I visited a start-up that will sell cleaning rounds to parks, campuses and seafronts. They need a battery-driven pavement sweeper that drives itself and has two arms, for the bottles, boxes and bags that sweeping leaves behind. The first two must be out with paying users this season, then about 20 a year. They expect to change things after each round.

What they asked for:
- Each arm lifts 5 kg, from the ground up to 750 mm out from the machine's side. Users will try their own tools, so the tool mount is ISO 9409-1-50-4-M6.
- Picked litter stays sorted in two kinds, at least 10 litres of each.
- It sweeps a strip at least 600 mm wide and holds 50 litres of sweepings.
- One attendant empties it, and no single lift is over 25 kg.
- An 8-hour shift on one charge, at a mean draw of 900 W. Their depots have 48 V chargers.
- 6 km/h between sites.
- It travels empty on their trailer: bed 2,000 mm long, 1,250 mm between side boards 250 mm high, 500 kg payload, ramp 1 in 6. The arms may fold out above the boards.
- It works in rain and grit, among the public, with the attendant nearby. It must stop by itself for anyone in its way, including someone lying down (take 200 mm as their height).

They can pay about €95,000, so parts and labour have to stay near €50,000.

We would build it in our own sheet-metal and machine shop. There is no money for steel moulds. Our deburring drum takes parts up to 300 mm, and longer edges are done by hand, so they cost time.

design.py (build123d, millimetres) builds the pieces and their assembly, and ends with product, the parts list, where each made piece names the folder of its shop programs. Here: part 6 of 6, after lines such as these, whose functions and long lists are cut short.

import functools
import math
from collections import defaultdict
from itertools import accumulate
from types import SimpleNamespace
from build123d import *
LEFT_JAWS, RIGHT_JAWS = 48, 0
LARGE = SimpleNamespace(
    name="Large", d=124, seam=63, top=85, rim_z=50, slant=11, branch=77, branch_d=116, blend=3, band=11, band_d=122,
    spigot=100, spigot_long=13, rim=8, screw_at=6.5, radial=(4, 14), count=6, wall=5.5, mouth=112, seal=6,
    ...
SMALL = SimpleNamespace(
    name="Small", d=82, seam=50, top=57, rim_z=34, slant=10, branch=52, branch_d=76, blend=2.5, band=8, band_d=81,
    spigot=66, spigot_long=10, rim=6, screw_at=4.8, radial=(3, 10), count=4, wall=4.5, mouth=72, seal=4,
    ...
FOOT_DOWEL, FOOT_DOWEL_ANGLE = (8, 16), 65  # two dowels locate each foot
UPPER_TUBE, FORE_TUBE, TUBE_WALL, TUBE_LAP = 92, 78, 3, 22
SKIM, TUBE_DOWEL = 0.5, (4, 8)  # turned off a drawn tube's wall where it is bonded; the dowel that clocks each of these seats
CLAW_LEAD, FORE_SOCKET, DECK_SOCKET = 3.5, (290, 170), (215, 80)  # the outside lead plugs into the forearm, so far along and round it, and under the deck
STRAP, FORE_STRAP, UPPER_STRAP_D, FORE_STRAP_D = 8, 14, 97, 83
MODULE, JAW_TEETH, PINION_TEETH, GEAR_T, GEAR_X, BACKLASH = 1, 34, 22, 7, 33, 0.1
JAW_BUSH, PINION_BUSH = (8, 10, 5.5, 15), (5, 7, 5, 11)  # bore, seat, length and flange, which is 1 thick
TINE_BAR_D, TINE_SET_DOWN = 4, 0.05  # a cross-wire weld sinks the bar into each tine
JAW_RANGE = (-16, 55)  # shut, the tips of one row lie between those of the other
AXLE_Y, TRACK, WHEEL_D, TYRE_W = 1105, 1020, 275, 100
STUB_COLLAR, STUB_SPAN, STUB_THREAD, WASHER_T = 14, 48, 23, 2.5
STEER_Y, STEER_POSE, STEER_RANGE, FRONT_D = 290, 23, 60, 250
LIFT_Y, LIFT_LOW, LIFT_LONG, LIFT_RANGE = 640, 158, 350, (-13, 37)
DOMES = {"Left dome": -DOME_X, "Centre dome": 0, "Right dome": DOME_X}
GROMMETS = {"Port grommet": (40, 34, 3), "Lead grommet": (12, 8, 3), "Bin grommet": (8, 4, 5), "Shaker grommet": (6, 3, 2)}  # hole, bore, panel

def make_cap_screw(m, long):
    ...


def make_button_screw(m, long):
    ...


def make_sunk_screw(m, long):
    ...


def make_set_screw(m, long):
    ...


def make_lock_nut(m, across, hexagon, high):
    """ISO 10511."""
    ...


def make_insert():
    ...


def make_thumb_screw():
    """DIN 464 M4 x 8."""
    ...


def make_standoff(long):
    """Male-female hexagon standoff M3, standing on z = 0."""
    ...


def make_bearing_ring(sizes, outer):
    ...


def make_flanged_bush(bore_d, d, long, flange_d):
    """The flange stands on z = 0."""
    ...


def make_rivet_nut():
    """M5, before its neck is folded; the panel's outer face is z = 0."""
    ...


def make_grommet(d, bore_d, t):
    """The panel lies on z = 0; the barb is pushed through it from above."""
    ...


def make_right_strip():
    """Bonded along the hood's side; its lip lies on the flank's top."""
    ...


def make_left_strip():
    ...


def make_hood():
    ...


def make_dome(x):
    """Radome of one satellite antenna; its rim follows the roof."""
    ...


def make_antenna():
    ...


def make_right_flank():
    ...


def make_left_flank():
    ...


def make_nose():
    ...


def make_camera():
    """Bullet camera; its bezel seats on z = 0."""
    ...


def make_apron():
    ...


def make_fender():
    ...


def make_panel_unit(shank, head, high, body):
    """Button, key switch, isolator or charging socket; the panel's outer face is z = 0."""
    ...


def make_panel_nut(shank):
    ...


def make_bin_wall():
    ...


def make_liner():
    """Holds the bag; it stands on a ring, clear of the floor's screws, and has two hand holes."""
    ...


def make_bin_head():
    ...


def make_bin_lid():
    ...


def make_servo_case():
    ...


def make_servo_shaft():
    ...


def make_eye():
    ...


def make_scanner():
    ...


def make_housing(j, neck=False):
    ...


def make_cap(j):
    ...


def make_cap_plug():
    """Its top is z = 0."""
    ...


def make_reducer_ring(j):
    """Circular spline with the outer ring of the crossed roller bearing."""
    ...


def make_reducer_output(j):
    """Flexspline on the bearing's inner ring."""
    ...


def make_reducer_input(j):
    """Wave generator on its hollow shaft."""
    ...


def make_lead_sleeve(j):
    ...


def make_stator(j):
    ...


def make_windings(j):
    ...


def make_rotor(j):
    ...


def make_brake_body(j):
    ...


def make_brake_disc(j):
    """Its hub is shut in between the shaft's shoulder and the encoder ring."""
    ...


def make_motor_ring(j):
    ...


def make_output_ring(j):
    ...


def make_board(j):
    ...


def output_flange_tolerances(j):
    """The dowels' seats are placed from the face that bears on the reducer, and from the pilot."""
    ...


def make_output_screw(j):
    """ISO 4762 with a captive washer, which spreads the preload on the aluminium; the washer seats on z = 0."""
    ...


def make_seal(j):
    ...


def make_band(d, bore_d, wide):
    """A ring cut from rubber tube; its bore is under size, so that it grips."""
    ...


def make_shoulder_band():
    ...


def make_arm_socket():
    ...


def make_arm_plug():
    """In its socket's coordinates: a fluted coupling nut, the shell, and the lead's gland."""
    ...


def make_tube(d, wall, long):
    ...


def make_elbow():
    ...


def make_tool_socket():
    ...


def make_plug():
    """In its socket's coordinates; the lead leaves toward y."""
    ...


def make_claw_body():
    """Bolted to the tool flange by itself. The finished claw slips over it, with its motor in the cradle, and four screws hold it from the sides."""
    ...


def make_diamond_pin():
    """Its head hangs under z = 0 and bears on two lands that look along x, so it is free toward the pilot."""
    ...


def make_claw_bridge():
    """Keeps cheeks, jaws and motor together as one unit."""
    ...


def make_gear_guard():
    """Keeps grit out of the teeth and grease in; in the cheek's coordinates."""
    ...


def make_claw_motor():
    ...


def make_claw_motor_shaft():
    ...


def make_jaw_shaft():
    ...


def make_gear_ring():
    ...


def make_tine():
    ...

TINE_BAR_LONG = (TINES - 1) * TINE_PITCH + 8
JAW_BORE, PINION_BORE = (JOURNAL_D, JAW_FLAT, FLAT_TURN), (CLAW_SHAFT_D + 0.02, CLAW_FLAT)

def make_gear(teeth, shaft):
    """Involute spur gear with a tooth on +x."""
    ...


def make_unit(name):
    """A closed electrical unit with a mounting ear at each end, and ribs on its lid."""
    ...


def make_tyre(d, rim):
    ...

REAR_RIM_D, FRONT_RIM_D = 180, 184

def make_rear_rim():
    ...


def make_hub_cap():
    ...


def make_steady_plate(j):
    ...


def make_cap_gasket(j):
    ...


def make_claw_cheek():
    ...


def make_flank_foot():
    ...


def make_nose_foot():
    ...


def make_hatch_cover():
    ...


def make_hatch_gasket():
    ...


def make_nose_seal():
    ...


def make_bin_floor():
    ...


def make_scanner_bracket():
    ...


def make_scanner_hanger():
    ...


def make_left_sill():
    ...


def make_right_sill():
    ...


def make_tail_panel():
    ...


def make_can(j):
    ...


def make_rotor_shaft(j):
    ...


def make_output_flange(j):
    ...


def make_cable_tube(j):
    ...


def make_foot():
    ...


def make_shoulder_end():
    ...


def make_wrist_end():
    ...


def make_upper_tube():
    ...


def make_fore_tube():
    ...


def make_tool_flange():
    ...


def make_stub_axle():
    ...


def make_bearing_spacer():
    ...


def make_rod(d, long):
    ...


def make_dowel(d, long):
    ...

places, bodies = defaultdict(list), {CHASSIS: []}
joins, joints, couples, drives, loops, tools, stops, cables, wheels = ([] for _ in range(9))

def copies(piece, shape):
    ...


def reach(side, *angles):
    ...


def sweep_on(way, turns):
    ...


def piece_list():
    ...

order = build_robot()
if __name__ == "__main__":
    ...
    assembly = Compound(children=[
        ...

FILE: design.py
        *copies("Arm controller", make_unit("Arm controller")),  # Arm controller
        *copies("Bin wall", make_bin_wall()),  # Bin wall
        *copies("Bin floor", make_bin_floor()),  # Bin floor
        *copies("Bin liner", make_liner()),  # Bin liner
        *copies("Bin grommet", make_grommet(*GROMMETS["Bin grommet"])),  # Bin grommet
        *copies("Left flank", make_left_flank()),  # Left flank
        *copies("Flank foot", make_flank_foot()),  # Flank foot
        *copies("Right flank", make_right_flank()),  # Right flank
        *copies("Nose", make_nose()),  # Nose
        *copies("Camera", make_camera()),  # Camera
        *copies("Nut M22", make_panel_nut(22)),  # Nut M22
        *copies("Nose foot", make_nose_foot()),  # Nose foot
        *copies("Nose seal", make_nose_seal()),  # Nose seal
        *copies("Apron", make_apron()),  # Apron
        *copies("Large washer", make_tube(15, 4.85, 1)),  # Large washer
        *copies("Scanner bracket", make_scanner_bracket()),  # Scanner bracket
        *copies("Scanner hanger", make_scanner_hanger()),  # Scanner hanger
        *copies("Scanner", make_scanner()),  # Scanner
        *copies("Left sill", make_left_sill()),  # Left sill
        *copies("Fender", make_fender()),  # Fender
        *copies("Right sill", make_right_sill()),  # Right sill
        *copies("Hood", make_hood()),  # Hood
        *copies("Left strip", make_left_strip()),  # Left strip
        *copies("Right strip", make_right_strip()),  # Right strip
        *copies("Left dome", make_dome(DOMES["Left dome"])),  # Left dome
        *copies("Antenna", make_antenna()),  # Antenna
        *copies("Centre dome", make_dome(DOMES["Centre dome"])),  # Centre dome
        *copies("Right dome", make_dome(DOMES["Right dome"])),  # Right dome
        *copies("Rivet nut", make_rivet_nut()),  # Rivet nut
        *copies("Hatch cover", make_hatch_cover()),  # Hatch cover
        *copies("Hatch gasket", make_hatch_gasket()),  # Hatch gasket
        *copies("Tail panel", make_tail_panel()),  # Tail panel
        *copies("Stop button", make_panel_unit(22, 40, 39, 47)),  # Stop button
        *copies("Key switch", make_panel_unit(22, 19, 42, 45)),  # Key switch
        *copies("Reset button", make_panel_unit(22, 24, 14, 45)),  # Reset button
        *copies("Isolator", make_panel_unit(22, 34, 40, 45)),  # Isolator
        *copies("Charging socket", make_panel_unit(32, 44, 22, 45)),  # Charging socket
        *copies("Nut M32", make_panel_nut(32)),  # Nut M32
        *copies("Bin head", make_bin_head()),  # Bin head
        *copies("Insert M4x8", make_insert()),  # Insert M4x8
        *copies("Bin eye", make_eye()),  # Bin eye
        *copies("Bin lid", make_bin_lid()),  # Bin lid
        *copies("Lid servo", make_servo_case()),  # Lid servo
        *copies("Lid servo shaft", make_servo_shaft()),  # Lid servo shaft
        *copies("Thumb screw", make_thumb_screw()),  # Thumb screw
        *copies("Bin plug", make_plug()),  # Bin plug
        *copies("Stub axle", make_stub_axle()),  # Stub axle
        *copies("Axle washer", make_tube(28, 5.5, WASHER_T)),  # Axle washer
        *copies("Axle nut", make_lock_nut(16, 24, 14.8, 19.6)),  # Axle nut
        *copies("Rear tyre", make_tyre(WHEEL_D, REAR_RIM_D)),  # Rear tyre
        *copies("Rear rim", make_rear_rim()),  # Rear rim
        *copies("Bearing spacer", make_bearing_spacer()),  # Bearing spacer
        *copies("Hub cap", make_hub_cap()),  # Hub cap
        *copies("Large housing", make_housing(LARGE)),  # Large housing
        *copies("Large reducer ring", make_reducer_ring(LARGE)),  # Large reducer ring
        *copies("Large reducer output", make_reducer_output(LARGE)),  # Large reducer output
        *copies("Large reducer input", make_reducer_input(LARGE)),  # Large reducer input
        *copies("Large rotor shaft", make_rotor_shaft(LARGE)),  # Large rotor shaft
        *copies("Large rotor", make_rotor(LARGE)),  # Large rotor
        *copies("Large bearing inner ring", make_bearing_ring(LARGE.bearing, False)),  # Large bearing inner ring
        *copies("Large bearing outer ring", make_bearing_ring(LARGE.bearing, True)),  # Large bearing outer ring
        *copies("Large motor can", make_can(LARGE)),  # Large motor can
        *copies("Large stator", make_stator(LARGE)),  # Large stator
        *copies("Large windings", make_windings(LARGE)),  # Large windings
        *copies("Large lead sleeve", make_lead_sleeve(LARGE)),  # Large lead sleeve
        *copies("Lead sleeve", make_lead_sleeve(SMALL)),  # Lead sleeve
        *copies("Large brake", make_brake_body(LARGE)),  # Large brake
        *copies("Large brake disc", make_brake_disc(LARGE)),  # Large brake disc
        *copies("Large motor encoder ring", make_motor_ring(LARGE)),  # Large motor encoder ring
        *copies("Large output flange", make_output_flange(LARGE)),  # Large output flange
        *copies("Large output dowel", make_dowel(*LARGE.out_dowel)),  # Large output dowel
        *copies("Large output screw", make_output_screw(LARGE)),  # Large output screw
        *copies("Large cable tube", make_cable_tube(LARGE)),  # Large cable tube
        *copies("Large seal", make_seal(LARGE)),  # Large seal
        *copies("Large driver board", make_board(LARGE)),  # Large driver board
        *copies("Large output encoder ring", make_output_ring(LARGE)),  # Large output encoder ring
        *copies("Large steady plate", make_steady_plate(LARGE)),  # Large steady plate
        *copies("Large cap gasket", make_cap_gasket(LARGE)),  # Large cap gasket
        *copies("Large cap", make_cap(LARGE)),  # Large cap
        *copies("Elbow housing", make_housing(LARGE, True)),  # Elbow housing
        *copies("Small housing", make_housing(SMALL)),  # Small housing
        *copies("Small reducer ring", make_reducer_ring(SMALL)),  # Small reducer ring
        *copies("Small reducer output", make_reducer_output(SMALL)),  # Small reducer output
        *copies("Small reducer input", make_reducer_input(SMALL)),  # Small reducer input
        *copies("Small rotor shaft", make_rotor_shaft(SMALL)),  # Small rotor shaft
        *copies("Small rotor", make_rotor(SMALL)),  # Small rotor
        *copies("Small bearing inner ring", make_bearing_ring(SMALL.bearing, False)),  # Small bearing inner ring
        *copies("Small bearing outer ring", make_bearing_ring(SMALL.bearing, True)),  # Small bearing outer ring
        *copies("Small motor can", make_can(SMALL)),  # Small motor can
        *copies("Small stator", make_stator(SMALL)),  # Small stator
        *copies("Small windings", make_windings(SMALL)),  # Small windings
        *copies("Small brake", make_brake_body(SMALL)),  # Small brake
        *copies("Small brake disc", make_brake_disc(SMALL)),  # Small brake disc
        *copies("Small motor encoder ring", make_motor_ring(SMALL)),  # Small motor encoder ring
        *copies("Small output flange", make_output_flange(SMALL)),  # Small output flange
        *copies("Small output dowel", make_dowel(*SMALL.out_dowel)),  # Small output dowel
        *copies("Small output screw", make_output_screw(SMALL)),  # Small output screw
        *copies("Small cable tube", make_cable_tube(SMALL)),  # Small cable tube
        *copies("Small seal", make_seal(SMALL)),  # Small seal
        *copies("Small driver board", make_board(SMALL)),  # Small driver board
        *copies("Small output encoder ring", make_output_ring(SMALL)),  # Small output encoder ring
        *copies("Small steady plate", make_steady_plate(SMALL)),  # Small steady plate
        *copies("Small cap gasket", make_cap_gasket(SMALL)),  # Small cap gasket
        *copies("Small cap", make_cap(SMALL)),  # Small cap

        *copies("Cap plug", make_cap_plug()),  # Cap plug
        *copies("Foot", make_foot()),  # Foot
        *copies("Arm socket", make_arm_socket()),  # Arm socket
        *copies("Arm plug", make_arm_plug()),  # Arm plug
        *copies("Large band", make_band(LARGE.band_d, LARGE.branch_d, LARGE.band)),  # Large band
        *copies("Upper tube", make_upper_tube()),  # Upper tube
        *copies("Shoulder end", make_shoulder_end()),  # Shoulder end
        *copies("Upper strap", make_band(UPPER_STRAP_D, UPPER_TUBE, STRAP)),  # Upper strap
        *copies("Shoulder band", make_shoulder_band()),  # Shoulder band
        *copies("Elbow", make_elbow()),  # Elbow
        *copies("Fore tube", make_fore_tube()),  # Fore tube
        *copies("Wrist end", make_wrist_end()),  # Wrist end
        *copies("Fore strap", make_band(FORE_STRAP_D, FORE_TUBE, FORE_STRAP)),  # Fore strap
        *copies("Small band", make_band(SMALL.band_d, SMALL.branch_d, SMALL.band)),  # Small band
        *copies("Tool flange", make_tool_flange()),  # Tool flange
        *copies("Tool socket", make_tool_socket()),  # Tool socket
        *copies("Tool plug", make_plug()),  # Tool plug
        *copies("Claw body", make_claw_body()),  # Claw body
        *copies("Diamond pin", make_diamond_pin()),  # Diamond pin
        *copies("Claw bridge", make_claw_bridge()),  # Claw bridge
        *copies("Claw cheek", make_claw_cheek()),  # Claw cheek
        *copies("Jaw bush", make_flanged_bush(*JAW_BUSH)),  # Jaw bush
        *copies("Pinion bush", make_flanged_bush(*PINION_BUSH)),  # Pinion bush
        *copies("Claw motor", make_claw_motor()),  # Claw motor
        *copies("Claw motor shaft", make_claw_motor_shaft()),  # Claw motor shaft
        *copies("Claw pinion", make_gear(PINION_TEETH, PINION_BORE)),  # Claw pinion
        *copies("Jaw shaft", make_jaw_shaft()),  # Jaw shaft
        *copies("Tine", make_tine()),  # Tine
        *copies("Tine bar", make_rod(TINE_BAR_D, TINE_BAR_LONG)),  # Tine bar
        *copies("Jaw gear", make_gear(JAW_TEETH, JAW_BORE)),  # Jaw gear
        *copies("Gear guard", make_gear_guard()),  # Gear guard
        *copies("Gear ring", make_gear_ring()),  # Gear ring
        *copies("Lead seal", make_tube(PINION_BUSH[1], (PINION_BUSH[1] - CLAW_LEAD) / 2, PINION_BUSH[2] - 1)),  # Lead seal
        *copies("Cap screw M5x16", make_cap_screw(5, 16)),  # Cap screw M5x16
        *copies("Cap screw M5x65", make_cap_screw(5, 65)),  # Cap screw M5x65
        *copies("Cap screw M8x25", make_cap_screw(8, 25)),  # Cap screw M8x25
        *copies("Cap screw M8x20", make_cap_screw(8, 20)),  # Cap screw M8x20
        *copies("Cap screw M10x20", make_cap_screw(10, 20)),  # Cap screw M10x20
        *copies("Button screw M4x16", make_button_screw(4, 16)),  # Button screw M4x16
        *copies("Button screw M5x10", make_button_screw(5, 10)),  # Button screw M5x10
        *copies("Cap screw M6x12", make_cap_screw(6, 12)),  # Cap screw M6x12
        *copies("Cap screw M6x20", make_cap_screw(6, 20)),  # Cap screw M6x20
        *copies("Cap screw M8x16", make_cap_screw(8, 16)),  # Cap screw M8x16
        *copies("Cap screw M4x12", make_cap_screw(4, 12)),  # Cap screw M4x12
        *copies("Cap screw M5x70", make_cap_screw(5, 70)),  # Cap screw M5x70
        *copies("Button screw M8x16", make_button_screw(8, 16)),  # Button screw M8x16
        *copies("Button screw M5x12", make_button_screw(5, 12)),  # Button screw M5x12
        *copies("Button screw M5x8", make_button_screw(5, 8)),  # Button screw M5x8
        *copies("Button screw M5x16", make_button_screw(5, 16)),  # Button screw M5x16
        *copies("Button screw M4x8", make_button_screw(4, 8)),  # Button screw M4x8
        *copies("Button screw M4x10", make_button_screw(4, 10)),  # Button screw M4x10
        *copies("Button screw M4x12", make_button_screw(4, 12)),  # Button screw M4x12
        *copies("Dowel 4x40", make_dowel(4, 40)),  # Dowel 4x40
        *copies("Cap screw M3x25", make_cap_screw(3, 25)),  # Cap screw M3x25
        *copies("Standoff M3x20", make_standoff(20)),  # Standoff M3x20
        *copies("Cap screw M4x25", make_cap_screw(4, 25)),  # Cap screw M4x25
        *copies("Standoff M3x15", make_standoff(15)),  # Standoff M3x15
        *copies("Set screw M3x4", make_set_screw(3, 4)),  # Set screw M3x4
        *copies("Cap screw M3x20", make_cap_screw(3, 20)),  # Cap screw M3x20
        *copies("Cap screw M2.5x16", make_cap_screw(2.5, 16)),  # Cap screw M2.5x16
        *copies("Cap screw M3x16", make_cap_screw(3, 16)),  # Cap screw M3x16
        *copies("Cap screw M3x10", make_cap_screw(3, 10)),  # Cap screw M3x10
        *copies("Standoff M3x10", make_standoff(10)),  # Standoff M3x10
        *copies("Countersunk screw M4x14", make_sunk_screw(4, 14)),  # Countersunk screw M4x14
        *copies("Countersunk screw M3x10", make_sunk_screw(3, 10)),  # Countersunk screw M3x10
        *copies("Dowel 6x14", make_dowel(6, 14)),  # Dowel 6x14
        *copies("Dowel 8x16", make_dowel(*FOOT_DOWEL)),  # Dowel 8x16
        *copies("Dowel 4x8", make_dowel(*TUBE_DOWEL)),  # Dowel 4x8
        *copies("Set screw M6x20", make_set_screw(6, 20)),  # Set screw M6x20
        *copies("Cap screw M4x35", make_cap_screw(4, 35)),  # Cap screw M4x35
        *copies("Button screw M5x20", make_button_screw(5, 20)),  # Button screw M5x20
        *copies("Countersunk screw M3x8", make_sunk_screw(3, 8)),  # Countersunk screw M3x8
    ])
    product = {
        "name": "Sanitation robot with two arms",
        "yearly": 20,
        "pieces": piece_list(),
        "bodies": bodies,
        "joins": joins,
        "joints": joints,
        "stops": stops,
        "loops": loops,
        "couples": couples,
        # Rated is the gears' torque at full speed; they bear 140 and 14 N m as a mean. Stretched out with 5 kg in the tines, a shoulder holds 113 N m and the first wrist 14.
        #   At rest the gears' friction helps, so that takes at most 1.13 of the large motor's 1.4 N m and 0.14 of the small one's 0.25; a joint that stands still sets its brake.
        #   Each board turns its current down by the winding's thermistor. A claw cages its load, and pinches only what is light.
        # The controller limits the speed by steering lock and by the arms' reach, to 0.15 g sideways, and works the arms at rest.
        "drives": drives,
        "tools": tools,
        "rolls": {"along": [0, -1, 0], "wheels": wheels},
        # 48 V, 100 A: battery (51.2 V, 150 Ah), isolator, main fuse, two contactors in series and busbar block, in single cores of 25 mm2, with a black one back to the battery.
        #   From there each 12 mm cable has two cores of 6 mm2 on a 50 A fuse, and the frame carries no current. The brake chopper holds the busbar under 60 V.
        #   Ahead of the contactors, the standby fuses feed the converter (15 A), which the key switch starts, and the charge relay (40 A).
        #     Only the charger's pilot contact closes that relay, so the open socket is dead; its interlock tells the computer not to drive off.
        #   Traction drive (23 A, 60 A peak): wheel motor, its brake (144 N m at the wheel, 0.3 g) and encoder, in one 12 mm cable.
        #   Auxiliary drive (40 A): brush motor (18 A, 38 A peak; 12 mm cable), steering motor with encoder, and fan; lift actuator and shaker, chopped to 24 V; a cable each.
        #   Arm controller (2 x 12 A, 25 A peak): a 6 mm cable (2 x 1.5 mm2 on XT30 plugs; CAN and the 48 V run line on a JST GH) goes through each foot and from board to board.
        #     Beyond the elbow's 7 A fuse it is 3.5 mm (2 x 0.5 mm2 on Nano-Fit plugs). The plugs pass the cable tubes one behind the other.
        #     Each arm's CAN runs at 1 Mbit/s, clocked by a resonator on every board. It has 120 ohms in the controller and on the last wrist's board, whose jumper is bridged.
        #     Each board drives its motor (large: 0.15 N m/A, 9 A rated, 20 A peak, 39 V at full speed, MR30 plug; small: 0.12 N m/A, 1.3 A, 4.5 A, 38 V; the gears pass 65%)
        #     and its brake, chopped to 24 V, and reads the winding's thermistor and two absolute rings, so it knows the rotor's angle before the brake opens.
        #     The controller also feeds each claw motor and encoder (24 V, the outside lead, tool socket and white loop), and each lid servo and bin eye (5 V).
        # 24 V, 5 A, from the converter: cooling fan and safety relay, and through that the contactors' coils, the three scanners, the radio stop and the reset button's lamp.
        #   Emergency stop: the stop button or the attendant's radio stop drops both contactors, whose mirror contacts the relay reads back, and cuts the safe stop line through
        #     traction drive, auxiliary drive and arm controller. On each joint's board the run line feeds the gate drivers of bridge and brake, so all brakes close
        #     whatever the busbar holds. It latches until the reset button is pressed; the computer runs on, and the key only switches the machine on and off.
        #   Protective stop: a scanner's outer field slows the vehicle, and its inner field cuts only the safe stop line. It clears itself when the field has been free for two seconds.
        #     The side scanners' plane lies 160 mm over the road, under a lying person's 200, and takes in the path ahead, both flanks and all that the arms can reach.
        #   The relay switches the fields by the wheel's and the steering's encoders and the arm controller's zone outputs, which come back in the safe stop line's cable.
        #     Driving, the arms are folded over both planes; the field ahead grows to 1.4 m at 2.2 m/s. Picking, the vehicle stands and the nose scanner is muted; the low fields
        #     reach 2.2 m from each foot. Only while a claw is under 200 mm is its sector blanked, and the arm then moves at 250 mm/s and 140 N at most.
        #     By itself the vehicle only drives forward; it backs at 0.3 m/s while the attendant holds the transmitter's button. The brush runs only when it is lowered.
        #   Without power, 250 N at the claw slips an arm's brakes, and a lever frees the wheel's.
        # 12 V, 12 A, from the converter: computer, and through it lidar, camera and antennas. CAN runs from the computer through both drives to the arm controller.
        "cables": cables,  # each ends in a keyed plug or on a stud, and those on the tray are tied down; only the runs are drawn
        "order": order,
        "tolerances": {f"{j.name} output flange": output_flange_tolerances(j) for j in (LARGE, SMALL)},
        "show": [{"move": {"right jaw": -6, **reach("left", -4, 7, -130, 32, -128, 0)}, "seconds": 0.9},
                 {"move": {**reach("right", 51, -61, -104, 132, -2, -50), **reach("left", -19, -34, -118, 88, -188, 30), "right lid": 80}, "seconds": 1.4},
                 {"move": {**reach("right", 51, -70, -117, 144, -2, -65), "left jaw": JAW_RANGE[0] - LEFT_JAWS}, "seconds": 0.8},
                 {"move": {"right jaw": 45, **reach("left", -64, 18, -32, -95, -185, 0), "left lid": 80}, "seconds": 1.4},
                 {"move": {**reach("right", 26, -54, -69, 52, 0, -50), **reach("left", -64, 28, -20, -95, -185, 0), "right lid": 0}, "seconds": 0.8},
                 {"move": {"left jaw": 0, "steering": -STEER_POSE}, "seconds": 0.8},
                 {"move": {**reach("left", -64, 18, -32, -95, -185, 0), **sweep_on(600, 4)}, "seconds": 1.5},
                 {"move": {"left lid": 0, "brush lift": LIFT_RANGE[1], "brush float.slide": 0, "steering": 0}, "seconds": 1}],
        "spec": {"grams": 380000,
                 "volts": 48, "watts": 900, "run_hours": 8},  # the mean of a shift
    }
